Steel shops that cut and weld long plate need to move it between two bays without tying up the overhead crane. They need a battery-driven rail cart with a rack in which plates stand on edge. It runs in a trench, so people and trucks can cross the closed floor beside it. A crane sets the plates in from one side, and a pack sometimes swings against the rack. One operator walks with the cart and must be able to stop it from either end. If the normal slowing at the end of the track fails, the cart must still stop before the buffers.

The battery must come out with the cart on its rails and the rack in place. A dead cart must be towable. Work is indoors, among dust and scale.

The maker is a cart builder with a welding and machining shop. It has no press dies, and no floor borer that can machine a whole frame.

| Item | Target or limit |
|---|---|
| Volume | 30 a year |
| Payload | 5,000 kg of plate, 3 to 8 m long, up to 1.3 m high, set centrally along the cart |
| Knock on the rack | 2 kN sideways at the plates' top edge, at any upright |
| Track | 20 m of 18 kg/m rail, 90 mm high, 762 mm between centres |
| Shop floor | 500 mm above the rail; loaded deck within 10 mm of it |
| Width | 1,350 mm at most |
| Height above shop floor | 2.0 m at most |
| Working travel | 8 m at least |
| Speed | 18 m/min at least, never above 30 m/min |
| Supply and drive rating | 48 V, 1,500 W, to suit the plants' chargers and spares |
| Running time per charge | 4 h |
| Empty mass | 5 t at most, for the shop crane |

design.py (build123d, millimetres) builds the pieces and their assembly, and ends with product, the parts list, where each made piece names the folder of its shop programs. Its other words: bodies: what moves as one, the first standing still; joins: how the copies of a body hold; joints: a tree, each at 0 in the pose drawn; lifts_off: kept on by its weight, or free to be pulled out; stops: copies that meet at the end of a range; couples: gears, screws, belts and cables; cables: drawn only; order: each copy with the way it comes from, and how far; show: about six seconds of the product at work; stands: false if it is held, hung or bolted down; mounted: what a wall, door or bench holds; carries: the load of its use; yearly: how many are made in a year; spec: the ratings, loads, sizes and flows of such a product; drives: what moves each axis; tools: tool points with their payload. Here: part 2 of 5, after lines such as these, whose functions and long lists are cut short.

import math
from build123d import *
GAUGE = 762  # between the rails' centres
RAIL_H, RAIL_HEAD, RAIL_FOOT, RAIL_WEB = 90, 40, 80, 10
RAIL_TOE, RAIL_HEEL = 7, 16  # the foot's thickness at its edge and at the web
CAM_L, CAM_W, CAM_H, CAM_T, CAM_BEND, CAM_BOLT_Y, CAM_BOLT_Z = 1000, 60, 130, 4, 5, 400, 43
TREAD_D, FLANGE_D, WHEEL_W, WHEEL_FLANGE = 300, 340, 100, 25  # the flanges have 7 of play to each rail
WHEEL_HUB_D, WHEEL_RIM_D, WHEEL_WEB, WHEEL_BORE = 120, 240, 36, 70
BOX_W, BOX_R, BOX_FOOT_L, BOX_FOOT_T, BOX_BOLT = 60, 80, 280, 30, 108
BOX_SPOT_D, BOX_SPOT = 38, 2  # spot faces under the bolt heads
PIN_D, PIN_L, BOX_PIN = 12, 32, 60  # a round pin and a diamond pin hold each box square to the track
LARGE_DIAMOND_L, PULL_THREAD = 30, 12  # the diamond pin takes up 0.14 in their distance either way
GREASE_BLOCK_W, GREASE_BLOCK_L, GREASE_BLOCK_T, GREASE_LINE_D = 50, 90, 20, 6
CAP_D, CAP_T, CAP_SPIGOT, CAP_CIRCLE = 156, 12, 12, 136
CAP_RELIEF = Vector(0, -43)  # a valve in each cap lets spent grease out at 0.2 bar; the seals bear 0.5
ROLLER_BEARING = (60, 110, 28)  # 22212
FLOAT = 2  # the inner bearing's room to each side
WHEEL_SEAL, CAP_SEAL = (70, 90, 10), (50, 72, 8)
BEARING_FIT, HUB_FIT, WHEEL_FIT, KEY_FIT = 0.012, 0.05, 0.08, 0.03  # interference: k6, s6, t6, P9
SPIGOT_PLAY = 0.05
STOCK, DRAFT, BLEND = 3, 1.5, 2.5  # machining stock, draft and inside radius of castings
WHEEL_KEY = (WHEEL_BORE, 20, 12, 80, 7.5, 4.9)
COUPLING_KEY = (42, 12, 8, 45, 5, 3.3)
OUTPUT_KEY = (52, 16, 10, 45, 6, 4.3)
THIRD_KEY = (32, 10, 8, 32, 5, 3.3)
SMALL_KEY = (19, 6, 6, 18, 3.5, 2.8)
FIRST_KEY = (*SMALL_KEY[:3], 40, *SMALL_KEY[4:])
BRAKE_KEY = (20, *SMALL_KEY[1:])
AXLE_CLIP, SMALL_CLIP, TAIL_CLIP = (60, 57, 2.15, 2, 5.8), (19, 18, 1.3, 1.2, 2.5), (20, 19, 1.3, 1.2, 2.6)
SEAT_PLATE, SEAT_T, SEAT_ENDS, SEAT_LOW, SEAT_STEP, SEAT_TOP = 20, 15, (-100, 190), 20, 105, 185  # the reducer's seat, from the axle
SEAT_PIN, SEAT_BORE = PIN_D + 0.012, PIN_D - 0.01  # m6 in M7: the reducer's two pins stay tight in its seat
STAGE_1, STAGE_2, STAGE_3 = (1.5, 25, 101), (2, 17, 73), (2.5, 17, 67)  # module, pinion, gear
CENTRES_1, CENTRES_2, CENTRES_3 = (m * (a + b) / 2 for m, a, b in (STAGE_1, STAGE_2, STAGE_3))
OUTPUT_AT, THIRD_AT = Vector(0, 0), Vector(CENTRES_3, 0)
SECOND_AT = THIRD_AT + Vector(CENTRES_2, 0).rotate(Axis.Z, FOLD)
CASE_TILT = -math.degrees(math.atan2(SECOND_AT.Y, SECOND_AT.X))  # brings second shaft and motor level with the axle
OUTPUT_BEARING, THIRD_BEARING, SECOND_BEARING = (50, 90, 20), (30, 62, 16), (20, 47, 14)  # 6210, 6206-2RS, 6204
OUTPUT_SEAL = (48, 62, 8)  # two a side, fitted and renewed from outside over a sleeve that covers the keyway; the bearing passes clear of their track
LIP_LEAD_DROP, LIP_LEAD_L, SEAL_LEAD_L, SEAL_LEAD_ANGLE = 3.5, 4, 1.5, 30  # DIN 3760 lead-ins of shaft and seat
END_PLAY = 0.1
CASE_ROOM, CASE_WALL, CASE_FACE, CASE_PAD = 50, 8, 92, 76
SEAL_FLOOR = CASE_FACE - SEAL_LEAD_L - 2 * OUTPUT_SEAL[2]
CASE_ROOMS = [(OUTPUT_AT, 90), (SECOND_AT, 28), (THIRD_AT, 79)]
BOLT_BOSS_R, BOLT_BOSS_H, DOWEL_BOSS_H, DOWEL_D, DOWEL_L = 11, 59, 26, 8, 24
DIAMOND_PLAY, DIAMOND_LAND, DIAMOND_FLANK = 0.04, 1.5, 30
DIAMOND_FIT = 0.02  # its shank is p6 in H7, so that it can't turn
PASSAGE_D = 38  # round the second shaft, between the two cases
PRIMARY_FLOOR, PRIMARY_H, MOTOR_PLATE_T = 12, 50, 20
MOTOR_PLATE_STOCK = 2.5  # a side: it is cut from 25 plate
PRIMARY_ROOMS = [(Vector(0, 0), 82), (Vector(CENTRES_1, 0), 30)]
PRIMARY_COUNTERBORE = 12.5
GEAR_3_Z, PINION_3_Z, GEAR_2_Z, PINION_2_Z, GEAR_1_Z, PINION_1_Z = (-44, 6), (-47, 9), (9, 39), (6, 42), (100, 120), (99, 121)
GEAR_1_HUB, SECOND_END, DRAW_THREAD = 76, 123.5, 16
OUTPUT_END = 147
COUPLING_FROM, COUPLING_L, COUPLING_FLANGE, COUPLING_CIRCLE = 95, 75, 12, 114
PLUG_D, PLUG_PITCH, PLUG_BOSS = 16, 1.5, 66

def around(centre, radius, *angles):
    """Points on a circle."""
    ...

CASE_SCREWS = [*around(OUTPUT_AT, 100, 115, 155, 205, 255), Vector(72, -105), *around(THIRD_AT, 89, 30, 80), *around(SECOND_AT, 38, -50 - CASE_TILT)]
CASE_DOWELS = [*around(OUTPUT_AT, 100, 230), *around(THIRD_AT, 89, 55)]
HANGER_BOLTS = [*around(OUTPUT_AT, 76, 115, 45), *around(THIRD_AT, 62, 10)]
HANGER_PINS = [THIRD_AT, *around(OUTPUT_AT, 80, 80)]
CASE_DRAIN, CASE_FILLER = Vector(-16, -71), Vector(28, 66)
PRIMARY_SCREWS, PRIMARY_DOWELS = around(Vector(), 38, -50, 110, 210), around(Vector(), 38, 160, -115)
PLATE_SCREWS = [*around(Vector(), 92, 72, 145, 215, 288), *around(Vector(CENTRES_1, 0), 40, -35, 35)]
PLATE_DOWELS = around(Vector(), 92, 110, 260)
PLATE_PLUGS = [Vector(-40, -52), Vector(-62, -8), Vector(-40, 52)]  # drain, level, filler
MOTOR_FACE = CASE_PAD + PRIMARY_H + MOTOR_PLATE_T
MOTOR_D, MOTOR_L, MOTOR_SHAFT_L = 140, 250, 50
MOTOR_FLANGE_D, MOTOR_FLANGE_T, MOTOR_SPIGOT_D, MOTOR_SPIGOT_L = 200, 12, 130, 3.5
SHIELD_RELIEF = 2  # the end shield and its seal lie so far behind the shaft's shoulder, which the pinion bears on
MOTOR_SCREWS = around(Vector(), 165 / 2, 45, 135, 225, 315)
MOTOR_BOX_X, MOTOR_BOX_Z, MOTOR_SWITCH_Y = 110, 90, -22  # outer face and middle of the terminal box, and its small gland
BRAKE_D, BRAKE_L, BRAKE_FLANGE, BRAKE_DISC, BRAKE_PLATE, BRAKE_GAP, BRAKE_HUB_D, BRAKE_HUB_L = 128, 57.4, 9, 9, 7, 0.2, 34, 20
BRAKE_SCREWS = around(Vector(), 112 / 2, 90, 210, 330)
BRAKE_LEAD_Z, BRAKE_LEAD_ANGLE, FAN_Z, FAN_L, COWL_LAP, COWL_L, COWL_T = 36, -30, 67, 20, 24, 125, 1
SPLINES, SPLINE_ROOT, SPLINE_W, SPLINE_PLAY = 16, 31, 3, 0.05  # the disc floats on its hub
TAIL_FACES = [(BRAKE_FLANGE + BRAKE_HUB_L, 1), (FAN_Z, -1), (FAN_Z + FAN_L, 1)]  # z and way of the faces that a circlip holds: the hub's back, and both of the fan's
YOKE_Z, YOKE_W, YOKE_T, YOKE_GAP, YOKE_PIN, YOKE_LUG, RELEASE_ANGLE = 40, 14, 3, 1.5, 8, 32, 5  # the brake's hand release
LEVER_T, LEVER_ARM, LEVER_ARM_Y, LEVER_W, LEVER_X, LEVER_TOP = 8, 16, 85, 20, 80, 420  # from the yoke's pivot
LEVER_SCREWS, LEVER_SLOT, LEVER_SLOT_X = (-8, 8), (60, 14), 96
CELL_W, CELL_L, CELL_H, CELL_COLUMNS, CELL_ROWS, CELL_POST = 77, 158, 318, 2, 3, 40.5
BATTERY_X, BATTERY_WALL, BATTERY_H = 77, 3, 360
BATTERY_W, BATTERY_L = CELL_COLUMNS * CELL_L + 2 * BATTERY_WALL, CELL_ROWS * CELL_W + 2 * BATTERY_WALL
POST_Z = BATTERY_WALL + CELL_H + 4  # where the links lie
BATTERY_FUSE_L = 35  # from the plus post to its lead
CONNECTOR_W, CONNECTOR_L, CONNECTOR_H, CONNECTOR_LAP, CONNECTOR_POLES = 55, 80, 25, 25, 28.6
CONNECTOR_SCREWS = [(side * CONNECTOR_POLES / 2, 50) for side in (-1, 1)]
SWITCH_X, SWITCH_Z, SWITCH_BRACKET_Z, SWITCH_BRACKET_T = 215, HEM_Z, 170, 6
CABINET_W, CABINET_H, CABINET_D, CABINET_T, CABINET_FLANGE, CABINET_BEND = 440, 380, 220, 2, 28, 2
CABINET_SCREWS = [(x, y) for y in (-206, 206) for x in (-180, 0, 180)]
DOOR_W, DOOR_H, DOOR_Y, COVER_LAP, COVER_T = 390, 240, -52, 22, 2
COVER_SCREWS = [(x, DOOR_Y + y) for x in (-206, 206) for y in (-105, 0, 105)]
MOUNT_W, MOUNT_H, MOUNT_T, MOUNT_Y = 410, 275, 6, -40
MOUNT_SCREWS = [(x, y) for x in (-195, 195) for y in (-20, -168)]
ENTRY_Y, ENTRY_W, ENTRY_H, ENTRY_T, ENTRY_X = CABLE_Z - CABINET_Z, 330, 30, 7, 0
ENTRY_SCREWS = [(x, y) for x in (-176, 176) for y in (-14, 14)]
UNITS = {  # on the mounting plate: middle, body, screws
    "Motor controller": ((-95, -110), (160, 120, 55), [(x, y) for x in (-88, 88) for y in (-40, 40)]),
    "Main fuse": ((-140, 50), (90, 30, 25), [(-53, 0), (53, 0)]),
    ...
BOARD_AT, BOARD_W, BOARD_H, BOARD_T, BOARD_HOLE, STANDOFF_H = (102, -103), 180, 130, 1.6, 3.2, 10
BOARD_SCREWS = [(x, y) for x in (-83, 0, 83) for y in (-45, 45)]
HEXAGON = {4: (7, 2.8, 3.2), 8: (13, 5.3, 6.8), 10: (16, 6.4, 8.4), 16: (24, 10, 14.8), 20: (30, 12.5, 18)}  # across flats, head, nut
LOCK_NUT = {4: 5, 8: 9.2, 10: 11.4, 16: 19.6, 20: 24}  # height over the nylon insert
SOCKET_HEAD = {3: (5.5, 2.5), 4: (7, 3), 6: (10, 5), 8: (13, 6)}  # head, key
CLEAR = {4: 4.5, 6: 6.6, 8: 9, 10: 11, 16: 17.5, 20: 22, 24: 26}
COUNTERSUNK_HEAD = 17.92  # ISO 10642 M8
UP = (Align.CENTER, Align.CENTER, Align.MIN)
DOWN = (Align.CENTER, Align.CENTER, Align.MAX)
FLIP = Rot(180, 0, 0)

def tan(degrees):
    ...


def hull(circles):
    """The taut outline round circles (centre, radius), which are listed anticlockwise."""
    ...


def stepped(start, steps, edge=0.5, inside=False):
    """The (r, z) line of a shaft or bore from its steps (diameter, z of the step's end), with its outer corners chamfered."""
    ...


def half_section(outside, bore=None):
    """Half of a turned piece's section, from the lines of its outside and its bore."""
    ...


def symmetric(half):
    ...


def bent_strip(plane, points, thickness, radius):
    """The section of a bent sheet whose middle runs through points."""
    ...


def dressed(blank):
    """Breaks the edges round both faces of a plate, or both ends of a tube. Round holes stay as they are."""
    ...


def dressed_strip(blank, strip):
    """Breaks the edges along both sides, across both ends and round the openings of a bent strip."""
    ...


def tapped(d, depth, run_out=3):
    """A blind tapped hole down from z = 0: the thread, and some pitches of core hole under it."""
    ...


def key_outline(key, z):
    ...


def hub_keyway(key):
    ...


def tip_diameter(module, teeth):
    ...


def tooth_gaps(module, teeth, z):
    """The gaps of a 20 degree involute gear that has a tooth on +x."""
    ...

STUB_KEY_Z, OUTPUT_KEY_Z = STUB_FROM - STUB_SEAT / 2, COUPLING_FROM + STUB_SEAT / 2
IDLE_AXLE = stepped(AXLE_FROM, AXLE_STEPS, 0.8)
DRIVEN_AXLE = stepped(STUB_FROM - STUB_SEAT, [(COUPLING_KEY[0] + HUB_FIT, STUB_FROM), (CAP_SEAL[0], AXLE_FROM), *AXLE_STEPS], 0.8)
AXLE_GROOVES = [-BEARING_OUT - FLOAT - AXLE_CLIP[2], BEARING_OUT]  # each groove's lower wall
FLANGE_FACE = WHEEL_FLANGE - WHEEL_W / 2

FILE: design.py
WHEEL_OUTSIDE = [
    (FLANGE_D / 2 - 3, -WHEEL_W / 2), (FLANGE_D / 2, 3 - WHEEL_W / 2), (FLANGE_D / 2, FLANGE_FACE - 7), (FLANGE_D / 2 - 3, FLANGE_FACE - 4),
    (TREAD_D / 2 + 3, FLANGE_FACE - 1.5), (TREAD_D / 2, FLANGE_FACE + 1.5), (TREAD_D / 2, WHEEL_W / 2 - 3), (TREAD_D / 2 - 3, WHEEL_W / 2),
]
WHEEL_INSIDE = stepped(-WHEEL_W / 2, [(WHEEL_BORE, WHEEL_W / 2)], 1, inside=True)

BOX_SEAT = -ROLLER_BEARING[2] / 2  # the bearing's shoulder, from the box's middle
BOX_SEAL_Z = BOX_SEAT - 3 - WHEEL_SEAL[2]
BOX_MOUTH = WHEEL_SEAL[0] + 6  # stays as cast
BOX_INSIDE = [(WHEEL_SEAL[1] / 2, BOX_SEAL_Z), *stepped(BOX_SEAL_Z, [(WHEEL_SEAL[1], BOX_SEAT - 3), (100, BOX_SEAT), (ROLLER_BEARING[1], BOX_W / 2)], 0.8, inside=True)[2:]]
CAP_SCREWS = around(Vector(), CAP_CIRCLE / 2, 45, 135, 225, 315)
CAP_THREAD, ELBOW_SEAT = 16, BOX_R - 2
CAP_OUTSIDE = stepped(-CAP_SPIGOT, [(ROLLER_BEARING[1] - SPIGOT_PLAY, 0), (CAP_D, CAP_T)], 1)
CAP_RECESS = 98
SEAL_CAP_INSIDE = stepped(-CAP_SPIGOT, [(CAP_RECESS, 0), (CAP_SEAL[1], CAP_SEAL[2] + 1), (CAP_SEAL[0] + 4, CAP_T)], 0.8, inside=True)
BLIND_CAP_INSIDE = [(CAP_RECESS / 2 + 0.8, -CAP_SPIGOT), (CAP_RECESS / 2, 0.8 - CAP_SPIGOT), (CAP_RECESS / 2, 0), (0, 0)]


def groove(clip, z):
    with BuildSketch(Plane.XZ) as section:
        with Locations((clip[1] / 2, z)):
            Rectangle(clip[0] - clip[1], clip[2], align=Align.MIN)
    return section.sketch


def stub_axle(outside, keys):
    with BuildPart() as axle:
        revolve(half_section(outside))
        for z in AXLE_GROOVES:
            revolve(groove(AXLE_CLIP, z), mode=Mode.SUBTRACT)
        for key, z in keys:
            extrude(key_outline(key, z), amount=key[2], mode=Mode.SUBTRACT)
    return axle.part


IDLE_KEYS = [(WHEEL_KEY, 0)]
DRIVEN_KEYS = [(WHEEL_KEY, 0), (COUPLING_KEY, STUB_KEY_Z)]


def make_idle_axle():
    return stub_axle(IDLE_AXLE, IDLE_KEYS)


def make_driven_axle():
    return stub_axle(DRIVEN_AXLE, DRIVEN_KEYS)


def wheel_dishes():
    """The hollows between hub and rim, which stay as cast."""
    depth, lean = WHEEL_W / 2 + 2 * STOCK, 4
    with BuildSketch(Plane.XZ) as dishes:
        Polygon((WHEEL_HUB_D / 2 + lean, WHEEL_WEB / 2), (WHEEL_RIM_D / 2 - lean, WHEEL_WEB / 2), (WHEEL_RIM_D / 2, depth), (WHEEL_HUB_D / 2, depth), align=None)
        fillet(dishes.vertices().group_by(Axis.Y)[0], 12)
        mirror(about=Plane.XZ)
    return dishes.sketch


def make_wheel():
    with BuildPart() as wheel:
        revolve(half_section(WHEEL_OUTSIDE, WHEEL_INSIDE))
        revolve(wheel_dishes(), mode=Mode.SUBTRACT)
        extrude(hub_keyway(WHEEL_KEY), amount=WHEEL_W, both=True, mode=Mode.SUBTRACT)
    return wheel.part


def axle_box_casting():
    """Parted at z = 0, with stock on the foot, on the cap's face and in the bore."""
    foot = BOX_R - BOX_FOOT_T - BOX_SPOT
    with BuildPart() as casting:
        with BuildSketch() as outline:
            Circle(BOX_R)
            Rectangle(2 * BOX_R, BOX_R, align=(Align.CENTER, Align.MIN))
            with Locations((0, foot)):
                Rectangle(BOX_FOOT_L, BOX_R + STOCK - foot, align=(Align.CENTER, Align.MIN))
            fillet(outline.vertices().filter_by_position(Axis.Y, foot - 1, foot + 1), 8)
        extrude(outline.sketch, amount=BOX_W / 2 + STOCK, taper=DRAFT)
        extrude(outline.sketch, amount=-BOX_W / 2, taper=DRAFT)
        bore, cored = BOX_MOUTH / 2, ROLLER_BEARING[1] / 2 - 6
        revolve(half_section([(bore + 1, -BOX_W / 2), (bore, 0), (cored, 0), (cored + 2, BOX_W / 2 + STOCK)]), mode=Mode.SUBTRACT)
        fillet(casting.edges().filter_by(GeomType.CIRCLE).filter_by(lambda edge: abs(edge.radius - cored) < 0.01), BLEND)
    return casting.part


def make_axle_box():
    """Hangs under its pad, with +y up and the cap toward +z."""
    with BuildPart() as box:
        add(axle_box_casting())
        split(bisect_by=Plane.XY.offset(BOX_W / 2), keep=Keep.BOTTOM)
        split(bisect_by=Plane.XZ.offset(-BOX_R), keep=Keep.TOP)
        revolve(half_section(BOX_INSIDE), mode=Mode.SUBTRACT)
        with Locations(*[Location((x, BOX_R - BOX_FOOT_T - BOX_SPOT - 2, 0), (90, 0, 0)) for x in (-BOX_BOLT, BOX_BOLT)]):
            CounterBoreHole(CLEAR[20] / 2, BOX_SPOT_D / 2, BOX_SPOT + 2)
        with Locations(*[at + (0, 0, BOX_W / 2) for at in CAP_SCREWS]):
            add(tapped(8, CAP_THREAD), mode=Mode.SUBTRACT)
        with Locations(*[Location((x, BOX_R, 0), (-90, 0, 0)) for x in (-BOX_PIN, BOX_PIN)]):
            Hole(PIN_D / 2, PIN_L / 2 + 1)
        with Locations(Location((0, -ELBOW_SEAT, 0), (90, 0, 0))):  # grease reaches the groove in the bearing's outer ring
            Cylinder(14 / 2, 4, align=UP, mode=Mode.SUBTRACT)
            Cylinder(8 / 2, 8, align=DOWN, mode=Mode.SUBTRACT)
            Cylinder(7 / 2, ELBOW_SEAT - 45, align=DOWN, mode=Mode.SUBTRACT)
    return box.part


def bearing_cap(inside):
    with BuildPart() as cap:
        revolve(half_section(CAP_OUTSIDE, inside))
        with Locations(*CAP_SCREWS):
            Hole(CLEAR[8] / 2)
        with Locations(CAP_RELIEF):
            Hole(8 / 2)  # M8 x 1
    return cap.part


def make_blind_cap():
    return bearing_cap([*BLIND_CAP_INSIDE, (0, CAP_T)])


def make_seal_cap():
    return bearing_cap(SEAL_CAP_INSIDE)


# ======== Reducer


def seat(bearing):
    return bearing[0] + BEARING_FIT


def bearing_end(bearing):
    return CASE_ROOM + bearing[2]


HUB_SEAT_R = (COUPLING_KEY[0] + HUB_FIT) / 2
OUTPUT_STUB = [  # from the bearing outward: the seals' track, its lead-in, and the coupling's seat
    (OUTPUT_SEAL[0] / 2, bearing_end(OUTPUT_BEARING)), (OUTPUT_SEAL[0] / 2, COUPLING_FROM - LIP_LEAD_L), ((OUTPUT_SEAL[0] - LIP_LEAD_DROP) / 2, COUPLING_FROM),
    (HUB_SEAT_R, COUPLING_FROM), (HUB_SEAT_R, OUTPUT_END - 0.5), (HUB_SEAT_R - 0.5, OUTPUT_END),
]
OUTPUT_MIDDLE = stepped(-bearing_end(OUTPUT_BEARING), [
    (seat(OUTPUT_BEARING), 0.5 - CASE_ROOM), (OUTPUT_KEY[0] + HUB_FIT, GEAR_3_Z[1]), (57, CASE_ROOM), (seat(OUTPUT_BEARING), bearing_end(OUTPUT_BEARING))])
OUTPUT_SHAFT = [*[(r, -z) for r, z in reversed(OUTPUT_STUB)], *OUTPUT_MIDDLE, *OUTPUT_STUB]
THIRD_SHAFT = stepped(-bearing_end(THIRD_BEARING), [
    (seat(THIRD_BEARING), -CASE_ROOM), (36, PINION_3_Z[0]), (tip_diameter(*STAGE_3[:2]), PINION_3_Z[1]),
    (THIRD_KEY[0] + HUB_FIT, CASE_ROOM - 0.5), (seat(THIRD_BEARING), bearing_end(THIRD_BEARING))])
SECOND_SHAFT = stepped(-bearing_end(SECOND_BEARING), [
    (seat(SECOND_BEARING), -CASE_ROOM), (27, PINION_2_Z[0]), (tip_diameter(*STAGE_2[:2]), PINION_2_Z[1]), (27, CASE_ROOM),
    (seat(SECOND_BEARING), bearing_end(SECOND_BEARING) - 0.5), (FIRST_KEY[0] + BEARING_FIT, SECOND_END)])
OUTPUT_KEYS = [(OUTPUT_KEY, (GEAR_3_Z[1] - CASE_ROOM) / 2), (COUPLING_KEY, -OUTPUT_KEY_Z), (COUPLING_KEY, OUTPUT_KEY_Z)]
THIRD_KEYS = [(THIRD_KEY, (GEAR_2_Z[0] + CASE_ROOM) / 2)]
SECOND_KEYS = [(FIRST_KEY, (GEAR_1_HUB + GEAR_1_Z[1]) / 2)]
PINION_KEY_Z = sum(PINION_1_Z) / 2 + 2

# module, teeth, where the teeth lie, key, start, steps of the outside, lightening holes (count, circle, diameter)
OUTPUT_GEAR = (STAGE_3[0], STAGE_3[2], GEAR_3_Z, OUTPUT_KEY, -CASE_ROOM, [(70, GEAR_3_Z[0]), (tip_diameter(*STAGE_3[::2]), GEAR_3_Z[1])], (6, 112, 24))
SECOND_GEAR = (STAGE_2[0], STAGE_2[2], GEAR_2_Z, THIRD_KEY, GEAR_2_Z[0], [(tip_diameter(*STAGE_2[::2]), GEAR_2_Z[1]), (49, CASE_ROOM)], (6, 94, 24))
FIRST_GEAR = (STAGE_1[0], STAGE_1[2], GEAR_1_Z, FIRST_KEY, GEAR_1_HUB, [(34, GEAR_1_Z[0]), (tip_diameter(*STAGE_1[::2]), GEAR_1_Z[1])], (6, 94, 24))
MOTOR_PINION = (*STAGE_1[:2], PINION_1_Z, SMALL_KEY, PINION_1_Z[0], [(tip_diameter(*STAGE_1[:2]), PINION_1_Z[1]), (32, MOTOR_FACE)], None)
SPACER = (stepped(bearing_end(SECOND_BEARING), [(27, GEAR_1_HUB)]), stepped(bearing_end(SECOND_BEARING), [(FIRST_KEY[0] + 0.1, GEAR_1_HUB)], inside=True))


def gear_lines(key, start, steps):
    return stepped(start, steps, 0.8), stepped(start, [(key[0], steps[-1][1])], 0.8, inside=True)


def gear_holes(holes):
    return around(Vector(), holes[1] / 2, *[(k + 0.5) * 360 / holes[0] for k in range(holes[0])])


def spur_gear(module, teeth, face, key, start, steps, holes):
    with BuildPart() as gear:
        revolve(half_section(*gear_lines(key, start, steps)))
        extrude(hub_keyway(key), amount=2 * MOTOR_FACE, both=True, mode=Mode.SUBTRACT)
        if holes:
            with Locations(*[at + (0, 0, face[1]) for at in gear_holes(holes)]):
                Hole(holes[2] / 2)
        extrude(tooth_gaps(module, teeth, face[0]), amount=face[1] - face[0], dir=(0, 0, 1), mode=Mode.SUBTRACT)
    return gear.part


def make_output_gear():
    return spur_gear(*OUTPUT_GEAR)


def make_second_gear():
    return spur_gear(*SECOND_GEAR)


def make_first_gear():
    return spur_gear(*FIRST_GEAR)


def make_motor_pinion():
    return spur_gear(*MOTOR_PINION)


def keyed_shaft(outside, keys, stage=None, face=None):
    with BuildPart() as shaft:
        revolve(half_section(outside))
        for key, z in keys:
            extrude(key_outline(key, z), amount=key[2], mode=Mode.SUBTRACT)
        if stage:
            extrude(tooth_gaps(*stage[:2], face[0]), amount=face[1] - face[0], dir=(0, 0, 1), mode=Mode.SUBTRACT)
    return shaft.part


def make_output_shaft():
    return keyed_shaft(OUTPUT_SHAFT, OUTPUT_KEYS)


def make_third_shaft():
    return keyed_shaft(THIRD_SHAFT, THIRD_KEYS, STAGE_3, PINION_3_Z)


def make_second_shaft():
    """The first gear goes on after the case is closed. It is warmed to 130 C, which opens its bore by 0.024, and is drawn home
    by a stud in the shaft's end, so that no force passes the bearings."""
    with BuildPart() as shaft:
        add(keyed_shaft(SECOND_SHAFT, SECOND_KEYS, STAGE_2, PINION_2_Z))
        revolve(groove(SMALL_CLIP, GEAR_1_Z[1]), mode=Mode.SUBTRACT)
        with Locations((0, 0, SECOND_END)):
            add(tapped(6, DRAW_THREAD), mode=Mode.SUBTRACT)  # DIN 332 D centre hole
    return shaft.part


def make_gear_spacer():
    with BuildPart() as spacer:
        revolve(half_section(*SPACER))
    return spacer.part


def tub_room(rooms, depth):
    """The hollow of a tub, which a core leaves."""
    with BuildPart() as room:
        extrude(Plane.XY.offset(-STOCK) * hull([(at, r + STOCK * tan(DRAFT)) for at, r in rooms]), amount=STOCK + depth, taper=DRAFT)
        fillet(room.faces().sort_by(Axis.Z)[-1].edges(), 4)
    return room.part


def roots(casting):
    """The edges where the last boss meets the casting, above the parting."""
    return [edge for edge in casting.edges(Select.NEW) if edge.bounding_box().max.Z > 0]


def tub(rooms, depth, floor, bosses, room, pad=None):
    """A cast tub that opens downward, with its rim on z = 0 and stock under that. bosses: (centre, radius, top); pad: (outline, top)."""
    parting, lean = Plane.XY.offset(-STOCK), STOCK * tan(DRAFT)
    with BuildPart() as casting:
        extrude(parting * hull([(at, r + CASE_WALL + lean) for at, r in rooms]), amount=STOCK + depth + floor, taper=DRAFT)
        fillet(casting.faces().sort_by(Axis.Z)[-1].edges(), 6)
        for at, r, top in bosses:
            with Locations(at - (0, 0, STOCK)):
                Cone(r + lean, r - top * tan(DRAFT), STOCK + top, align=UP)
            if r >= 40:  # a bearing's boss
                fillet(roots(casting), BLEND)
        if pad:
            extrude(parting * pad[0], amount=STOCK + pad[1], taper=DRAFT)
        add(room, mode=Mode.SUBTRACT)
    return casting.part


def on_case(points):
    """Points of the primary case, as they lie on the right half."""
    return [SECOND_AT + at.rotate(Axis.Z, -CASE_TILT) for at in points]


def case_bores(side):
    """Centre and steps (diameter, depth from the joint) of each bore in a half; side is -1 for the left one."""
    output, third, second = (bearing_end(b) + END_PLAY for b in (OUTPUT_BEARING, THIRD_BEARING, SECOND_BEARING))
    return [
        (OUTPUT_AT, [(OUTPUT_BEARING[1], output), (80, output + 1.5), (OUTPUT_SEAL[0] + 6, SEAL_FLOOR + 1)]),
        (THIRD_AT, [(THIRD_BEARING[1], third), (53, third + 1.5)]),
        (SECOND_AT, [(SECOND_BEARING[1], second), (PASSAGE_D, CASE_PAD if side > 0 else second + 1.5)]),
    ]


def case_core(side):
    with BuildPart() as core:
        add(tub_room(CASE_ROOMS, CASE_ROOM))
        for at, [(d, depth), *_] in case_bores(side):  # the bearing seats are cast hollow
            with Locations(at + (0, 0, CASE_ROOM - 1)):
                Cone(d / 2 - STOCK, d / 2 - STOCK - 1, depth - STOCK - CASE_ROOM + 1, align=UP)
            fillet(core.edges(Select.LAST).sort_by(Axis.Z)[-1], BLEND)
    return core.part


def case_casting(side):
    """Either half as cast, lying above its joint. The left one has the hanger's bosses, the right one the pad for the primary case."""
    face = CASE_FACE + STOCK
    bosses = [(OUTPUT_AT, 54, face), (THIRD_AT, 42, CASE_PAD - 2), *[(at, BOLT_BOSS_R, BOLT_BOSS_H) for at in CASE_SCREWS[:-1]], *[(at, BOLT_BOSS_R - 1, DOWEL_BOSS_H) for at in CASE_DOWELS]]
    if side < 0:
        bosses += [(SECOND_AT, 34, CASE_PAD - 3), (CASE_SCREWS[-1], BOLT_BOSS_R, BOLT_BOSS_H), (CASE_DRAIN, 15, PLUG_BOSS + STOCK), *[(at, 18, face) for at in HANGER_BOLTS]]
        bosses += [(at, 13, face) for at in HANGER_PINS]
        pad = None
    else:
        bosses += [(CASE_FILLER, 15, PLUG_BOSS + STOCK)]
        screws, dowels = on_case(PRIMARY_SCREWS), on_case(PRIMARY_DOWELS)
        pad = (hull([(screws[0], BOLT_BOSS_R), (SECOND_AT, 34), *[(at, BOLT_BOSS_R) for at in (screws[1], dowels[0], screws[2], dowels[1])]]), CASE_PAD + STOCK)
    return tub(CASE_ROOMS, CASE_ROOM, CASE_WALL, bosses, case_core(side), pad)


def case_half(side):
    """What both halves share: joint face, output face, bores, seal seat and dowel holes."""
    with BuildPart() as half:
        add(case_casting(side))
        split(bisect_by=Plane.XY, keep=Keep.TOP)
        split(bisect_by=Plane.XY.offset(CASE_FACE), keep=Keep.BOTTOM)
        for at, steps in case_bores(side):
            with Locations(at + (0, 0, CASE_ROOM - 2)):
                for d, depth in steps:
                    Cylinder(d / 2, depth - CASE_ROOM + 2, align=UP, mode=Mode.SUBTRACT)
                Cone(steps[0][0] / 2 + 2.8, steps[0][0] / 2, 2.8, align=UP, mode=Mode.SUBTRACT)  # lead-in
        with Locations(OUTPUT_AT + (0, 0, CASE_FACE)):
            Hole(OUTPUT_SEAL[1] / 2, CASE_FACE - SEAL_FLOOR)
            Cone(OUTPUT_SEAL[1] / 2, OUTPUT_SEAL[1] / 2 + SEAL_LEAD_L * tan(SEAL_LEAD_ANGLE), SEAL_LEAD_L, align=DOWN, mode=Mode.SUBTRACT)
        with Locations(*CASE_DOWELS):
            Cylinder(DOWEL_D / 2, DOWEL_L / 2 + 1, align=UP, mode=Mode.SUBTRACT)
        with Locations((CASE_DRAIN if side < 0 else CASE_FILLER) + (0, 0, PLUG_BOSS)):
            Cylinder(15, STOCK, align=UP, mode=Mode.SUBTRACT)
            Hole(PLUG_D / 2, PLUG_BOSS - CASE_ROOM + 1)
    return half.part


CASE_SCREW_SEAT, CASE_THREAD, HANGER_THREAD, PAD_THREAD = BOLT_BOSS_H - 5, 19, 28, 17


def make_case_left():
    with BuildPart() as half:
        add(case_half(-1))
        with Locations(*[at + (0, 0, CASE_PAD) for at in CASE_SCREWS]):
            CounterBoreHole(CLEAR[8] / 2, 14 / 2, CASE_PAD - CASE_SCREW_SEAT)
        with Locations(*[at + (0, 0, CASE_FACE) for at in HANGER_BOLTS]):
            add(tapped(16, HANGER_THREAD), mode=Mode.SUBTRACT)
        with Locations(*[at + (0, 0, CASE_FACE) for at in HANGER_PINS]):
            Hole(PIN_D / 2, PIN_L - SEAT_T + 1)
        mirror(about=Plane.XY, mode=Mode.REPLACE)
    return half.part


def make_case_right():
    with BuildPart() as half:
        add(case_half(1))
        with Locations(SECOND_AT + (0, 0, CASE_PAD)):
            Cylinder(55, STOCK, align=UP, mode=Mode.SUBTRACT)  # the pad's face
        with Locations(*[Pos(at) * FLIP for at in CASE_SCREWS]):
            add(tapped(8, CASE_THREAD), mode=Mode.SUBTRACT)
        with Locations(*[at + (0, 0, CASE_PAD) for at in on_case(PRIMARY_SCREWS)]):
            add(tapped(8, PAD_THREAD), mode=Mode.SUBTRACT)
        with Locations(*[at + (0, 0, CASE_PAD) for at in on_case(PRIMARY_DOWELS)]):
            Cylinder(DOWEL_D / 2, DOWEL_L / 2 + 1, align=DOWN, mode=Mode.SUBTRACT)
    return half.part


PRIMARY_ROOM = PRIMARY_H - PRIMARY_FLOOR
PRIMARY_SPOT = 2  # the screw heads seat on a spot face in the floor
PRIMARY_BOSS_H = PRIMARY_H - 14


def primary_casting():
    """As cast, with its rim on z = 0 and its floor above."""
    bosses = [(at, BOLT_BOSS_R, PRIMARY_BOSS_H) for at in PLATE_SCREWS + PLATE_DOWELS]
    with BuildPart() as casting:
        add(tub(PRIMARY_ROOMS, PRIMARY_ROOM, PRIMARY_FLOOR - 3, bosses, tub_room(PRIMARY_ROOMS, PRIMARY_ROOM)))
        with Locations((0, 0, PRIMARY_H - 4)):
            Cone(53, 52, 4 + STOCK, align=UP)  # sits on the pad of the right half
        fillet(roots(casting), BLEND)
    return casting.part


def make_primary_case():
    """Holds the first stage. The rim is z = 0, the floor lies below, and the motor toward +x."""
    with BuildPart() as case:
        add(primary_casting())
        mirror(about=Plane.XY, mode=Mode.REPLACE)
        split(bisect_by=Plane.XY, keep=Keep.BOTTOM)
        split(bisect_by=Plane.XY.offset(-PRIMARY_H), keep=Keep.TOP)
        Hole(PASSAGE_D / 2)
        with Locations(*PRIMARY_SCREWS):
            CounterBoreHole(CLEAR[8] / 2, 14 / 2, PRIMARY_ROOM + PRIMARY_SPOT)
        with Locations(*PRIMARY_DOWELS):
            Hole(DOWEL_D / 2)
        with Locations(*PLATE_SCREWS):
            add(tapped(8, PAD_THREAD), mode=Mode.SUBTRACT)
        with Locations(*PLATE_DOWELS):
            Hole(DOWEL_D / 2, DOWEL_L / 2 + 1)
    return case.part


MOTOR_AT = Vector(CENTRES_1, 0)
MOTOR_RECESS, PINION_HOLE = MOTOR_SPIGOT_L + 0.5, 46
MOTOR_THREAD, MOTOR_RUN_OUT = 13.5, 2


def motor_plate_blank():
    with BuildPart() as blank:
        with BuildSketch(Plane.XY.offset(MOTOR_PLATE_STOCK)):
            add(hull([(Vector(), PRIMARY_ROOMS[0][1] + 20), (MOTOR_AT, MOTOR_FLANGE_D / 2)]))
            with Locations(MOTOR_AT):
                Circle(PINION_HOLE / 2, mode=Mode.SUBTRACT)
        extrude(amount=-MOTOR_PLATE_T - 2 * MOTOR_PLATE_STOCK)
    return blank.part


def make_motor_plate():
    """Closes the primary case, and carries the motor on z = 0. Both sides are faced all over, for the joint, the motor's flange and the plugs' rings."""
    with BuildPart() as plate:
        add(motor_plate_blank())
        split(bisect_by=Plane.XY, keep=Keep.BOTTOM)
        split(bisect_by=Plane.XY.offset(-MOTOR_PLATE_T), keep=Keep.TOP)
        with Locations(MOTOR_AT):
            Hole(MOTOR_SPIGOT_D / 2, MOTOR_RECESS)  # IEC B5 spigot
            with Locations(*MOTOR_SCREWS):
                add(tapped(10, MOTOR_THREAD, MOTOR_RUN_OUT), mode=Mode.SUBTRACT)  # blind, since oil lies behind two of them
        with Locations(*PLATE_SCREWS):
            CounterBoreHole(CLEAR[8] / 2, 14 / 2, PRIMARY_COUNTERBORE)
        with Locations(*PLATE_DOWELS):
            Hole(DOWEL_D / 2)
        with Locations(*PLATE_PLUGS):
            Hole(PLUG_D / 2)
    return plate.part


def make_release_lever():
    """Carries the brake's hand release round the beam and up through the deck. Pulled outward, it lets the dead cart be towed.
    The origin lies on the yoke's pivot."""
    low, high, inner, outer = LEVER_ARM_Y - LEVER_ARM / 2, LEVER_ARM_Y + LEVER_ARM / 2, LEVER_X - LEVER_W / 2, LEVER_X + LEVER_W / 2
    with BuildPart() as lever:
        with BuildSketch() as flat:
            Polygon((-YOKE_LUG / 2, low), (outer, low), (outer, LEVER_TOP), (inner, LEVER_TOP), (inner, high), (-YOKE_LUG / 2, high), align=None)
            fillet(flat.vertices().filter_by_position(Axis.X, inner, outer), 8)
        extrude(amount=LEVER_T)
        with Locations(*[(x, LEVER_ARM_Y) for x in LEVER_SCREWS]):
            Hole(CLEAR[6] / 2)
    return dressed(lever.part)


# ======== Cabinet and track cams


CABINET_RIM = Vector((CABINET_H - CABINET_T) / 2, CABINET_D - CABINET_T / 2)
CABINET_BODY = (Plane.YZ, symmetric([(CABINET_RIM.X, CABINET_T / 2), (CABINET_RIM.X, CABINET_RIM.Y), (CABINET_H / 2 + CABINET_FLANGE, CABINET_RIM.Y)]), CABINET_T, CABINET_BEND)


def cabinet_body_blank():
    """Top, back and bottom in one hat section. The back's outer face is z = 0."""
    with BuildPart() as body:
        extrude(bent_strip(*CABINET_BODY), amount=CABINET_W / 2, both=True)
        extrude(cabinet_openings(), amount=CABINET_T, mode=Mode.SUBTRACT)
        with Locations(*CABINET_SCREWS):
            Hole(7 / 2)
    return body.part


def make_cabinet_body():
    return dressed_strip(cabinet_body_blank(), CABINET_BODY)


def cabinet_openings():
    with BuildSketch() as openings:
        with Locations((ENTRY_X, ENTRY_Y)):
            RectangleRounded(ENTRY_W, ENTRY_H, 5)
            with Locations(*ENTRY_SCREWS):
                Circle(5 / 2)
        with Locations(*MOUNT_SCREWS):
            Circle(CLEAR[6] / 2)
    return openings.sketch


def make_cabinet_side():
    with BuildPart() as side:
        with BuildSketch() as flat:
            Rectangle(CABINET_D - CABINET_T, CABINET_H - 2 * CABINET_T, align=(Align.MIN, Align.CENTER))
            fillet(flat.vertices().group_by(Axis.X)[0], CABINET_BEND + 1)
        extrude(amount=CABINET_T / 2, both=True)
    return side.part


def unit_screws():
    return [(at[0] + x, at[1] + y) for at, _, screws in UNITS.values() for x, y in screws]


def mounting_plate_threads():
    return {6: MOUNT_SCREWS, 4: unit_screws(), 3: [(BOARD_AT[0] + x, BOARD_AT[1] + y) for x, y in BOARD_SCREWS]}


def make_mounting_plate():
    """Carries the units, and spreads the controller's heat."""
    with BuildPart() as plate:
        with BuildSketch():
            with Locations((0, MOUNT_Y)):
                RectangleRounded(MOUNT_W, MOUNT_H, 5)
        extrude(amount=-MOUNT_T)
        for d, places in mounting_plate_threads().items():
            with Locations(*places):
                Hole(d / 2)
    return plate.part


def make_cabinet_cover():
    with BuildPart() as cover:
        with BuildSketch():
            with Locations((0, DOOR_Y)):
                RectangleRounded(DOOR_W + 2 * COVER_LAP, DOOR_H + COVER_LAP, 10)
            with Locations(*COVER_SCREWS):
                Circle(CLEAR[6] / 2, mode=Mode.SUBTRACT)
        extrude(amount=COVER_T)
    return dressed(cover.part)


def make_relay_board():
    with BuildPart() as board:
        Box(BOARD_W, BOARD_H, BOARD_T, align=UP)
        with Locations(*BOARD_SCREWS):
            Hole(BOARD_HOLE / 2)
    return board.part


CAM_SEAT = (GAUGE - RAIL_WEB) / 2 - SWITCH_X  # the rail's web, from under the switch
CAM_LEGS = Vector(CAM_W - CAM_T, 2 * CAM_H - CAM_T) / 2, Vector(CAM_SEAT - CAM_T / 2, RAIL_HEEL + 3)

LIMIT_CAM = (Plane.XZ, [(-CAM_W / 2, CAM_LEGS[0].Y), CAM_LEGS[0], (CAM_LEGS[0].X, CAM_LEGS[1].Y), CAM_LEGS[1], (CAM_LEGS[1].X, CAM_BOLT_Z + 14)], CAM_T, CAM_BEND)
CAM_BOLTS = [Location((CAM_SEAT - CAM_T, side * CAM_BOLT_Y, CAM_BOLT_Z), (0, -90, 0)) for side in (-1, 1)]


def limit_cam_blank():
    """Bolted to the rail's web. It passes under the wheel's flange, and a proximity switch reads its top."""
    with BuildPart() as cam:
        extrude(bent_strip(*LIMIT_CAM), amount=CAM_L / 2, both=True)
        with Locations(*CAM_BOLTS):
            Hole(CLEAR[10] / 2, CAM_T)
    return cam.part


def make_limit_cam():
    return dressed_strip(limit_cam_blank(), LIMIT_CAM)


def make_cam_rib():
    """Stands on the floor under the cam's top, and keeps its height when it is trodden on."""
    with BuildPart() as rib:
        with BuildSketch() as flat:
            with Locations((-CAM_W / 2, 0)):
                Rectangle(CAM_W - CAM_T, CAM_H - CAM_T, align=Align.MIN)
            chamfer(flat.vertices().group_by(Axis.Y)[-1].sort_by(Axis.X)[-1], 2 * CAM_BEND)
        extrude(amount=CAM_T / 2, both=True)
    return rib.part


# ======== Bought parts


def hexagon(across, height):
    """A hexagon on z = 0, with its corners turned off."""
    with BuildPart() as head:
        Cylinder(across * 0.58, height, align=UP)
        chamfer(head.edges().filter_by(GeomType.CIRCLE), across * 0.06)
        with BuildSketch():
            RegularPolygon(across / 2, 6, major_radius=False)
        extrude(amount=height, mode=Mode.INTERSECT)
    return head.part


def shank(d, length):
    with BuildPart() as rod:
        Cylinder(d / 2, length, align=DOWN)
        chamfer(rod.edges().sort_by(Axis.Z)[0], min(0.6, d * 0.12))
    return rod.part


def key_socket(across, z):
    with BuildSketch(Plane.XY.offset(z)) as socket:
        RegularPolygon(across / 2, 6, major_radius=False)
    return socket.sketch


def make_hexagon_bolt(d, length):
    with BuildPart() as bolt:
        add(hexagon(*HEXAGON[d][:2]))
        add(shank(d, length))
    return bolt.part


def make_nut(d):
    """ISO 7040, with a nylon insert."""
    across, _, height = HEXAGON[d]
    with BuildPart() as nut:
        add(hexagon(across, height))
        with Locations((0, 0, height)):
            Cone(0.47 * across, 0.4 * across, LOCK_NUT[d] - height, align=UP)
        Hole(d / 2)
    return nut.part


def make_washer(bore, outside, thickness):
    with BuildPart() as washer:
        Cylinder(outside / 2, thickness, align=UP)
        Hole(bore / 2)
    return washer.part


def make_socket_screw(d, length):
    with BuildPart() as screw:
        Cylinder(SOCKET_HEAD[d][0] / 2, d, align=UP)
        chamfer(screw.edges().sort_by(Axis.Z)[-1], d / 10)
        extrude(key_socket(SOCKET_HEAD[d][1], d), amount=-0.55 * d, mode=Mode.SUBTRACT)
        add(shank(d, length))
    return screw.part


def make_button_screw(length):
    """ISO 7380 M6."""
    with BuildPart() as screw:
        with BuildSketch(Plane.XZ):
            with BuildLine():
                Polyline((2.4, 3.3), (0, 3.3), (0, 0), (5.25, 0), (5.25, 0.5))
                RadiusArc((5.25, 0.5), (2.4, 3.3), -5.6)
            make_face()
        revolve()
        extrude(key_socket(4, 3.3), amount=-2.2, mode=Mode.SUBTRACT)
        add(shank(6, length))
    return screw.part


def make_countersunk_screw(length):
    """ISO 10642 M8."""
    with BuildPart() as screw:
        Cone(8 / 2, COUNTERSUNK_HEAD / 2, (COUNTERSUNK_HEAD - 8) / 2, align=DOWN)
        add(shank(8, length))
        extrude(key_socket(5, 0), amount=-3.5, mode=Mode.SUBTRACT)
    return screw.part


def make_dowel(d, length):
    with BuildPart() as dowel:
        Cylinder(d / 2, length, align=UP)
        chamfer(dowel.edges().filter_by(GeomType.CIRCLE), d / 10)
    return dowel.part


def make_diamond_pin(d, length):
    """The round shank lies below z = 0, and the head's two lands face along y."""
    head = d - DIAMOND_PLAY
    tip = head / 2 + DIAMOND_LAND / 2 / tan(DIAMOND_FLANK)
    with BuildPart() as pin:
        Cylinder(head / 2, length / 2, align=UP)
        chamfer(pin.edges().sort_by(Axis.Z)[-1], d / 10)
        with BuildSketch():
            Polygon((0, -tip), (tip * tan(DIAMOND_FLANK), 0), (0, tip), (-tip * tan(DIAMOND_FLANK), 0), align=None)
        extrude(amount=length / 2, mode=Mode.INTERSECT)
        add(shank(d + DIAMOND_FIT, length / 2))
    return pin.part


def make_large_diamond_pin():
    with BuildPart() as pin:
        add(make_diamond_pin(PIN_D, LARGE_DIAMOND_L))
        with Locations(Pos(0, 0, -LARGE_DIAMOND_L / 2) * FLIP):
            add(tapped(6, PULL_THREAD), mode=Mode.SUBTRACT)  # for the puller
    return pin.part


def make_hanger_pin():
    with BuildPart() as pin:
        add(make_dowel(SEAT_PIN, PIN_L))
        with Locations((0, 0, PIN_L)):
            add(tapped(6, PULL_THREAD), mode=Mode.SUBTRACT)  # for the puller
    return pin.part


def make_standoff():
    with BuildPart() as standoff:
        add(hexagon(5.5, STANDOFF_H))
        add(shank(3, 5))
        with Locations((0, 0, STANDOFF_H)):
            Hole(3 / 2, 6)
    return standoff.part


def make_key(key):
    with BuildPart() as bar:
        with BuildSketch():
            SlotOverall(key[3], key[1])
        extrude(amount=key[2])
        chamfer(bar.faces().filter_by(Axis.Z).edges(), 0.3)
    return bar.part


def make_circlip(clip):
    _, seat_d, _, thickness, width = clip
    with BuildPart() as ring:
        with BuildSketch():
            with Locations((0, 0.2 * width)):
                Circle(seat_d / 2 + 0.8 * width)
            lugs = [(side * width, -seat_d / 2 - 0.6 * width) for side in (-1, 1)]
            with Locations(*lugs):
                Circle(0.62 * width)
                Circle(0.22 * width, mode=Mode.SUBTRACT)
            Circle(seat_d / 2, mode=Mode.SUBTRACT)
            Rectangle(width, seat_d, align=(Align.CENTER, Align.MAX), mode=Mode.SUBTRACT)
        extrude(amount=thickness)
    return ring.part


def make_shaft_seal(shaft, outside, width):
    """The oil side is +z."""
    r, h = shaft / 2, (outside - shaft) / 2
    ring = [(0.93, 0), (1, 0.1), (1, 0.9), (0.93, 1), (0.76, 1), (0.72, 0.95), (0.72, 0.28)]
    lip = [(0.3, 0.28), (0.25, 0.42), (0.3, 0.56), (0.3, 0.76), (0.36, 0.8), (0.36, 0.88), (0.3, 0.95), (0.23, 0.95), (0, 0.72), (0.205, 0.28), (0.22, 0)]
    with BuildPart() as seal:
        with BuildSketch(Plane.XZ):
            Polygon(*[(r + a * h, b * width) for a, b in ring], *[(r + a * width, b * width) for a, b in lip], align=None)
        revolve()
    return seal.part


def bearing_ring(bore, outside, width):
    with BuildPart() as ring:
        revolve(half_section(stepped(-width / 2, [(outside, width / 2)], 0.8), stepped(-width / 2, [(bore, width / 2)], 0.8, inside=True)))
    return ring.part


def make_ball_bearing_inner(bore, outside, width):
    """The inner ring with its balls."""
    ball, circle = 0.3 * (outside - bore), (outside + bore) / 2
    with BuildPart() as ring:
        add(bearing_ring(bore, circle - 0.6 * ball, width))
        with PolarLocations(circle / 2, int(2 * circle / ball)):
            Sphere(ball / 2)
    return ring.part


def make_ball_bearing_outer(bore, outside, width):
    ball, circle = 0.3 * (outside - bore), (outside + bore) / 2
    with BuildPart() as ring:
        add(bearing_ring(circle + 0.6 * ball, outside, width))
        Torus(circle / 2, ball / 2 + 0.04, mode=Mode.SUBTRACT)
    return ring.part


def make_sealed_bearing_outer(bore, outside, width):
    """The outer ring with a rubber seal on each side."""
    ball, circle = 0.3 * (outside - bore), (outside + bore) / 2
    with BuildPart() as ring:
        add(make_ball_bearing_outer(bore, outside, width))
        with BuildSketch(Plane.XY.offset(width / 2 - 1.5), Plane.XY.offset(1.5 - width / 2)):
            Circle(circle / 2 + 0.4 * ball)
            Circle(circle / 2 - 0.3 * ball + 0.1, mode=Mode.SUBTRACT)
        extrude(amount=0.5, both=True)
    return ring.part


def make_roller_bearing_inner():
    """The inner ring with its two rows of rollers."""
    bore, _, width = ROLLER_BEARING
    with BuildPart() as ring:
        revolve(half_section([(36.5, -width / 2), (39.6, 0), (36.5, width / 2)], stepped(-width / 2, [(bore, width / 2)], 1, inside=True)))
        with Locations(*[Rot(0, 0, 10 * k) * Rot(0, 8 * (-1) ** k, 0) * Pos(44.3, 0, 0) for k in range(36)]):
            Cylinder(5.9, 10)
    return ring.part


def make_roller_bearing_outer():
    _, outside, width = ROLLER_BEARING
    with BuildPart() as ring:
        revolve(half_section(stepped(-width / 2, [(outside, width / 2)], 1)))
        Sphere(50.5, mode=Mode.SUBTRACT)
        Torus(outside / 2 + 1.5, 3, mode=Mode.SUBTRACT)  # grease groove and its three holes
        with PolarLocations(outside / 2, 3, start_angle=30), Locations(Rot(0, 90, 0)):
            Hole(3 / 2, 8)
    return ring.part


def make_locating_ring():
    with BuildPart() as ring:
        Cylinder(ROLLER_BEARING[1] / 2 - 0.1, 2 * FLOAT - END_PLAY, align=UP)
        Hole(CAP_RECESS / 2 + 0.5)
    return ring.part


def make_grease_nipple():
    with BuildPart() as nipple:
        add(shank(8, 5.5))
        with BuildSketch():
            RegularPolygon(9 / 2, 6, major_radius=False, rotation=30)
        extrude(amount=3)
        revolve(half_section([(3, 3), (2.45, 4.4), (2.45, 5.8), (3.25, 6.8), (3.25, 7.9), (1.6, 10.5)]))
        with Locations((0, 0, 10.5)):
            Cylinder(1, 1, mode=Mode.SUBTRACT)
        with Locations((0, 0, 9.6)):
            Sphere(0.9)  # the ball that closes it
        with Locations((0, 0, 3)):
            Hole(1.25, 8.5)
    return nipple.part


def make_relief_valve():
    with BuildPart() as valve:
        add(shank(8, 5.5))
        add(hexagon(10, 4))
        Cylinder(8 / 2, 10, align=UP)
        with Locations((0, 0, 7)):
            Cylinder(4.5 / 2, 13, align=DOWN, mode=Mode.SUBTRACT)
            Cylinder(3 / 2, 8, rotation=(90, 0, 0), mode=Mode.SUBTRACT)  # the two vents that its piston uncovers
    return valve.part


UNION_L, ELBOW_Z = 20, 13


def make_grease_union():
    with BuildPart() as union:
        add(shank(8, 5.5))
        Cylinder(10 / 2, UNION_L, align=UP)
        add(hexagon(12, 6))
        with Locations((0, 0, UNION_L - 11)):
            add(hexagon(12, 11))
        with Locations((0, 0, UNION_L)):
            CounterBoreHole(3 / 2, GREASE_LINE_D / 2, 10)
    return union.part


def make_grease_elbow():
    """The line leaves along +x."""
    with BuildPart() as elbow:
        add(shank(8, 5.5))
        Cylinder(12 / 2, ELBOW_Z, align=UP)
        with Locations((0, 0, ELBOW_Z)):
            Box(12, 12, 12)
            Hole(3 / 2, ELBOW_Z + 6)
        with Locations(Location((UNION_L, 0, ELBOW_Z), (0, 90, 0))):
            Cylinder(10 / 2, UNION_L - 5, align=DOWN)
            with Locations((0, 0, -11)):
                add(hexagon(12, 11))
            CounterBoreHole(3 / 2, GREASE_LINE_D / 2, 10, UNION_L)
    return elbow.part


def make_oil_plug():
    with BuildPart() as plug:
        Cylinder(21 / 2, 3, align=UP)
        add(shank(PLUG_D, 12))
        extrude(key_socket(8, 3), amount=-7.5, mode=Mode.SUBTRACT)
    return plug.part


def make_breather_plug():
    with BuildPart() as plug:
        add(hexagon(22, 7))
        Cylinder(16 / 2, 13, align=UP)  # sintered filter
        add(shank(PLUG_D, 12))
        with Locations((0, 0, 10)):
            Cylinder(6 / 2, 22, align=DOWN, mode=Mode.SUBTRACT)
            Cylinder(2 / 2, 16, rotation=(90, 0, 0), mode=Mode.SUBTRACT)
    return plug.part


def make_coupling_half():
    """Toothed hub and flanged sleeve, with the flange's face on z = 0."""
    with BuildPart() as half:
        revolve(half_section(stepped(0, [(134, COUPLING_FLANGE), (92, COUPLING_L - 20), (66, COUPLING_L)], 1), stepped(0, [(COUPLING_KEY[0], COUPLING_L)], 0.8, inside=True)))
        extrude(hub_keyway(COUPLING_KEY), amount=COUPLING_L, mode=Mode.SUBTRACT)
        with PolarLocations(COUPLING_CIRCLE / 2, 6, start_angle=30):
            Hole(8.4 / 2)
    return half.part


def make_motor_frame():
    """The flange's face is z = 0, and the body lies above it."""
    with BuildPart() as frame:
        outside = [(MOTOR_SPIGOT_D - SPIGOT_PLAY, 0), (MOTOR_FLANGE_D, MOTOR_FLANGE_T), (MOTOR_D, 185), (MOTOR_D + 4, 215), (MOTOR_D, MOTOR_L)]
        inside = [(25.1, 22), (92, MOTOR_L - 30), (25.1, MOTOR_L)]
        revolve(half_section(stepped(-MOTOR_SPIGOT_L, outside, 1), stepped(-MOTOR_SPIGOT_L, [(40, SHIELD_RELIEF), *inside], inside=True)))
        with Locations((MOTOR_BOX_X - 22, 0, MOTOR_BOX_Z)):
            Box(44, 64, 80)  # terminal box
        with Locations(*[Location((MOTOR_BOX_X, 0, MOTOR_BOX_Z + z), (0, 90, 0)) for z in (-18, 18)]):
            Cylinder(11, 10, align=UP)  # its two glands
        with Locations(Location((MOTOR_BOX_X, MOTOR_SWITCH_Y, MOTOR_BOX_Z), (0, 90, 0))):
            Cylinder(6, 10, align=UP)  # and the thermal switch's
        with Locations(*MOTOR_SCREWS):
            Cylinder(CLEAR[10] / 2, MOTOR_FLANGE_T, align=UP, mode=Mode.SUBTRACT)
        with Locations(*[at + (0, 0, MOTOR_L) for at in BRAKE_SCREWS]):
            Hole(6 / 2, 16)
        with Locations(*cowl_screws(MOTOR_D / 2)):
            Hole(6 / 2, 12)
    return frame.part


def cowl_screws(radius):
    return [Rot(0, 0, a) * Location((radius, 0, MOTOR_L - COWL_LAP / 2), (0, 90, 0)) for a in (30, 150, 270)]


def make_motor_armature():
    steps = [(SMALL_KEY[0] + BEARING_FIT, 0), (25, 45), (90, 165), (25, 172), (56, 212), (25, MOTOR_L + BRAKE_FLANGE), (BRAKE_KEY[0] + BEARING_FIT, MOTOR_L + FAN_Z + FAN_L + 3.5)]
    with BuildPart() as armature:
        revolve(half_section(stepped(-MOTOR_SHAFT_L, steps)))
        revolve(groove(SMALL_CLIP, PINION_1_Z[0] - MOTOR_FACE - SMALL_CLIP[2]), mode=Mode.SUBTRACT)
        for z, way in TAIL_FACES:
            revolve(groove(TAIL_CLIP, MOTOR_L + z + min(way, 0) * TAIL_CLIP[2]), mode=Mode.SUBTRACT)
        for key, z in MOTOR_KEYS:
            extrude(key_outline(key, z), amount=key[2], mode=Mode.SUBTRACT)
    return armature.part


MOTOR_KEYS = [(SMALL_KEY, PINION_KEY_Z - MOTOR_FACE), (BRAKE_KEY, MOTOR_L + BRAKE_FLANGE + BRAKE_HUB_L / 2), (BRAKE_KEY, MOTOR_L + FAN_Z + FAN_L / 2)]
BRAKE_COIL_Z = BRAKE_FLANGE + BRAKE_DISC + BRAKE_PLATE + BRAKE_GAP
YOKE_PINS = [Location((side * BRAKE_D / 2, 0, YOKE_Z), (0, side * 90, 0)) for side in (-1, 1)]
YOKE_THREADS = [Location((LEVER_T / 2, LEVER_ARM_Y, YOKE_Z + z), (0, 90, 0)) for z in LEVER_SCREWS]


def make_brake_body():
    """Coil body, spacer sleeves and friction flange."""
    with BuildPart() as body:
        Cylinder(BRAKE_D / 2, BRAKE_FLANGE, align=UP)
        with Locations((0, 0, BRAKE_COIL_Z)):
            Cylinder(BRAKE_D / 2, BRAKE_L - BRAKE_COIL_Z, align=UP)
        chamfer(body.edges().sort_by(Axis.Z)[-1], 1.2)
        with Locations(*BRAKE_SCREWS):
            Cylinder(10 / 2, BRAKE_COIL_Z, align=UP)
            Hole(6.4 / 2)
        Hole(BRAKE_HUB_D / 2 + 0.5)
        with Locations(*YOKE_PINS):
            Hole(YOKE_PIN / 2 + 0.05, YOKE_PIN)
    return body.part


def make_brake_yoke():
    """Rocks on two pins in the coil body, and draws the pressure plate back. The brake's springs return it."""
    inside = BRAKE_D / 2 + YOKE_GAP
    with BuildPart() as yoke:
        with BuildSketch(Plane.XY.offset(YOKE_Z)):
            Circle(inside + YOKE_T)
            Circle(inside, mode=Mode.SUBTRACT)
            with Locations((0, -YOKE_PIN)):
                Rectangle(2 * BRAKE_D, BRAKE_D, align=(Align.CENTER, Align.MAX), mode=Mode.SUBTRACT)
        extrude(amount=YOKE_W / 2, both=True)
        with Locations(*YOKE_PINS), Locations((0, 0, YOKE_GAP + 1)):
            Cylinder(YOKE_PIN / 2, YOKE_PIN + YOKE_GAP, align=DOWN)
        with Locations((0, inside + 1, YOKE_Z)):
            Box(LEVER_T, LEVER_ARM_Y + LEVER_ARM / 2 - inside - 1, YOKE_LUG, align=(Align.CENTER, Align.MIN, Align.CENTER))
        with Locations(*YOKE_THREADS):
            Hole(6 / 2, LEVER_T)
    return yoke.part


def make_brake_plate():
    with BuildPart() as plate:
        with Locations((0, 0, BRAKE_FLANGE + BRAKE_DISC)):
            Cylinder(BRAKE_D / 2 - 0.5, BRAKE_PLATE, align=UP)
        Hole(BRAKE_HUB_D / 2 + 0.5)
        with Locations(*BRAKE_SCREWS):
            Hole(10.4 / 2)
    return plate.part


def splines(play=0):
    with BuildSketch(Plane.XY.offset(BRAKE_FLANGE)) as outline:
        Circle(SPLINE_ROOT / 2 + play)
        with PolarLocations(SPLINE_ROOT / 2, SPLINES):
            Rectangle(BRAKE_HUB_D - SPLINE_ROOT + 2 * play, SPLINE_W + 2 * play)
    return outline.sketch


def make_brake_hub():
    """Lies between the shaft's shoulder and a circlip."""
    with BuildPart() as hub:
        extrude(splines(), amount=BRAKE_HUB_L)
        Hole(BRAKE_KEY[0] / 2)
        extrude(hub_keyway(BRAKE_KEY), amount=BRAKE_L, mode=Mode.SUBTRACT)
    return hub.part


def make_brake_disc():
    with BuildPart() as disc:
        with Locations((0, 0, BRAKE_FLANGE)):
            Cylinder(50, BRAKE_DISC, align=UP)
        extrude(splines(SPLINE_PLAY), amount=BRAKE_DISC, mode=Mode.SUBTRACT)
    return disc.part


def make_motor_fan():
    with BuildPart() as fan:
        Cylinder(18, FAN_L, align=UP)
        Cylinder(62, 2, align=UP)
        with PolarLocations(39, 9):
            Box(44, 2, FAN_L - 2, align=UP)
        Hole(BRAKE_KEY[0] / 2)
        extrude(hub_keyway(BRAKE_KEY), amount=FAN_L, mode=Mode.SUBTRACT)
    return fan.part


def make_fan_cowl():
    """In the motor's coordinates."""
    rim = MOTOR_L - COWL_LAP
    with BuildPart() as cowl:
        with Locations((0, 0, rim)):
            Cylinder(MOTOR_D / 2 + COWL_T, COWL_L, align=UP)
            fillet(cowl.edges().sort_by(Axis.Z)[-1], 6)
            Cylinder(MOTOR_D / 2, COWL_L - 4 * COWL_T, align=UP, mode=Mode.SUBTRACT)
        with BuildSketch(Plane.XY.offset(rim + COWL_L)):
            with PolarLocations(40, 14):
                SlotOverall(40, 7)  # air in
        extrude(amount=-5 * COWL_T, mode=Mode.SUBTRACT)
        with PolarLocations(MOTOR_D / 2, 12), Locations((0, 0, MOTOR_L + BRAKE_LEAD_Z)):
            Box(10, 10, 40, mode=Mode.SUBTRACT)  # air out, and the brake's lead
        with Locations((0, MOTOR_D / 2, rim)):
            Box(10, 10, COWL_LAP + YOKE_Z + 25, align=UP, mode=Mode.SUBTRACT)  # passes the yoke's lug
        with Locations(*cowl_screws(MOTOR_D / 2 + COWL_T)):
            Hole(CLEAR[6] / 2, 3)
    return cowl.part


def cell_posts():
    """Every post of a crate in the order of the current: along one row, and back along the next."""
    return [
        Vector((-1) ** row * (((CELL_COLUMNS - 1) / 2 - column) * CELL_L + end), (row - (CELL_ROWS - 1) / 2) * CELL_W)
        for row in range(CELL_ROWS) for column in range(CELL_COLUMNS) for end in (CELL_POST, -CELL_POST)
    ]


def make_battery_case():
    with BuildPart() as case:
        Box(BATTERY_W, BATTERY_L, BATTERY_H, align=UP)
        offset(amount=-BATTERY_WALL, openings=case.faces().sort_by(Axis.Z)[-1], kind=Kind.INTERSECTION)
        with Locations(*[(at.X, math.copysign(BATTERY_L / 2, at.Y), POST_Z - 4) for at in (cell_posts()[0], cell_posts()[-1])]):
            Box(24, 2 * BATTERY_WALL, BATTERY_H, align=UP, mode=Mode.SUBTRACT)  # the two leads lift out of these notches
        with Locations(*[Location((side * BATTERY_W / 2, 0, BATTERY_H - 22), (0, side * 90, 0)) for side in (-1, 1)]):
            Hole(12, BATTERY_WALL)  # lifting eyes
    return case.part


def make_battery_cells():
    top = BATTERY_WALL + CELL_H
    with BuildPart() as cells:
        with Locations((0, 0, BATTERY_WALL)):
            Box(CELL_COLUMNS * CELL_L, CELL_ROWS * CELL_W, CELL_H - 20, align=UP)
        with Locations((0, 0, top)), GridLocations(CELL_L, CELL_W, CELL_COLUMNS, CELL_ROWS):
            Box(CELL_L - 3, CELL_W - 3, 20, align=DOWN)
            Cylinder(16, 16, align=UP)  # vent cap
        with Locations(*[at + (0, 0, top) for at in cell_posts()]):
            Cylinder(11, POST_Z - top, align=UP)
    return cells.part


def make_battery_links():
    posts = cell_posts()
    with BuildPart() as links:
        with BuildSketch(Plane.XY.offset(POST_Z)):
            for a, b in zip(posts[1::2], posts[2::2]):
                SlotCenterPoint((a + b) / 2, a, 16)
        extrude(amount=10)
        with Locations(*[at + (0, 0, POST_Z) for at in posts]):
            Cylinder(13, 16, align=UP)
    return links.part


def make_battery_fuse():
    """Its tab is bolted on the plus post, which is the origin."""
    with BuildPart() as fuse:
        with Locations((0, BATTERY_FUSE_L, 16)):
            Box(22, BATTERY_FUSE_L + 11, 3, align=(Align.CENTER, Align.MAX, Align.MIN))
            Box(22, 21, 16, align=(Align.CENTER, Align.MAX, Align.MAX))
    return fuse.part


def make_battery_socket():
    """The cart's half of the connector. Its mouth is y = 0."""
    with BuildPart() as socket:
        Box(CONNECTOR_W, CONNECTOR_L, CONNECTOR_H, align=(Align.CENTER, Align.MIN, Align.MIN))
        fillet(socket.edges().filter_by(Axis.Y), 3)
        with Locations((0, 0, CONNECTOR_H / 2)):
            Box(CONNECTOR_W - 8, 2 * CONNECTOR_LAP, CONNECTOR_H - 8, mode=Mode.SUBTRACT)
        with Locations(*CONNECTOR_SCREWS):
            Hole(CLEAR[6] / 2)
    return socket.part


def make_battery_plug():
    with BuildPart() as plug:
        Box(CONNECTOR_W, CONNECTOR_L - CONNECTOR_LAP, CONNECTOR_H, align=(Align.CENTER, Align.MAX, Align.MIN))
        fillet(plug.edges().filter_by(Axis.Y), 3)
        with Locations((0, 0, CONNECTOR_H / 2)):
            Box(CONNECTOR_W - 8.4, 2 * CONNECTOR_LAP - 1, CONNECTOR_H - 8.4)
    return plug.part
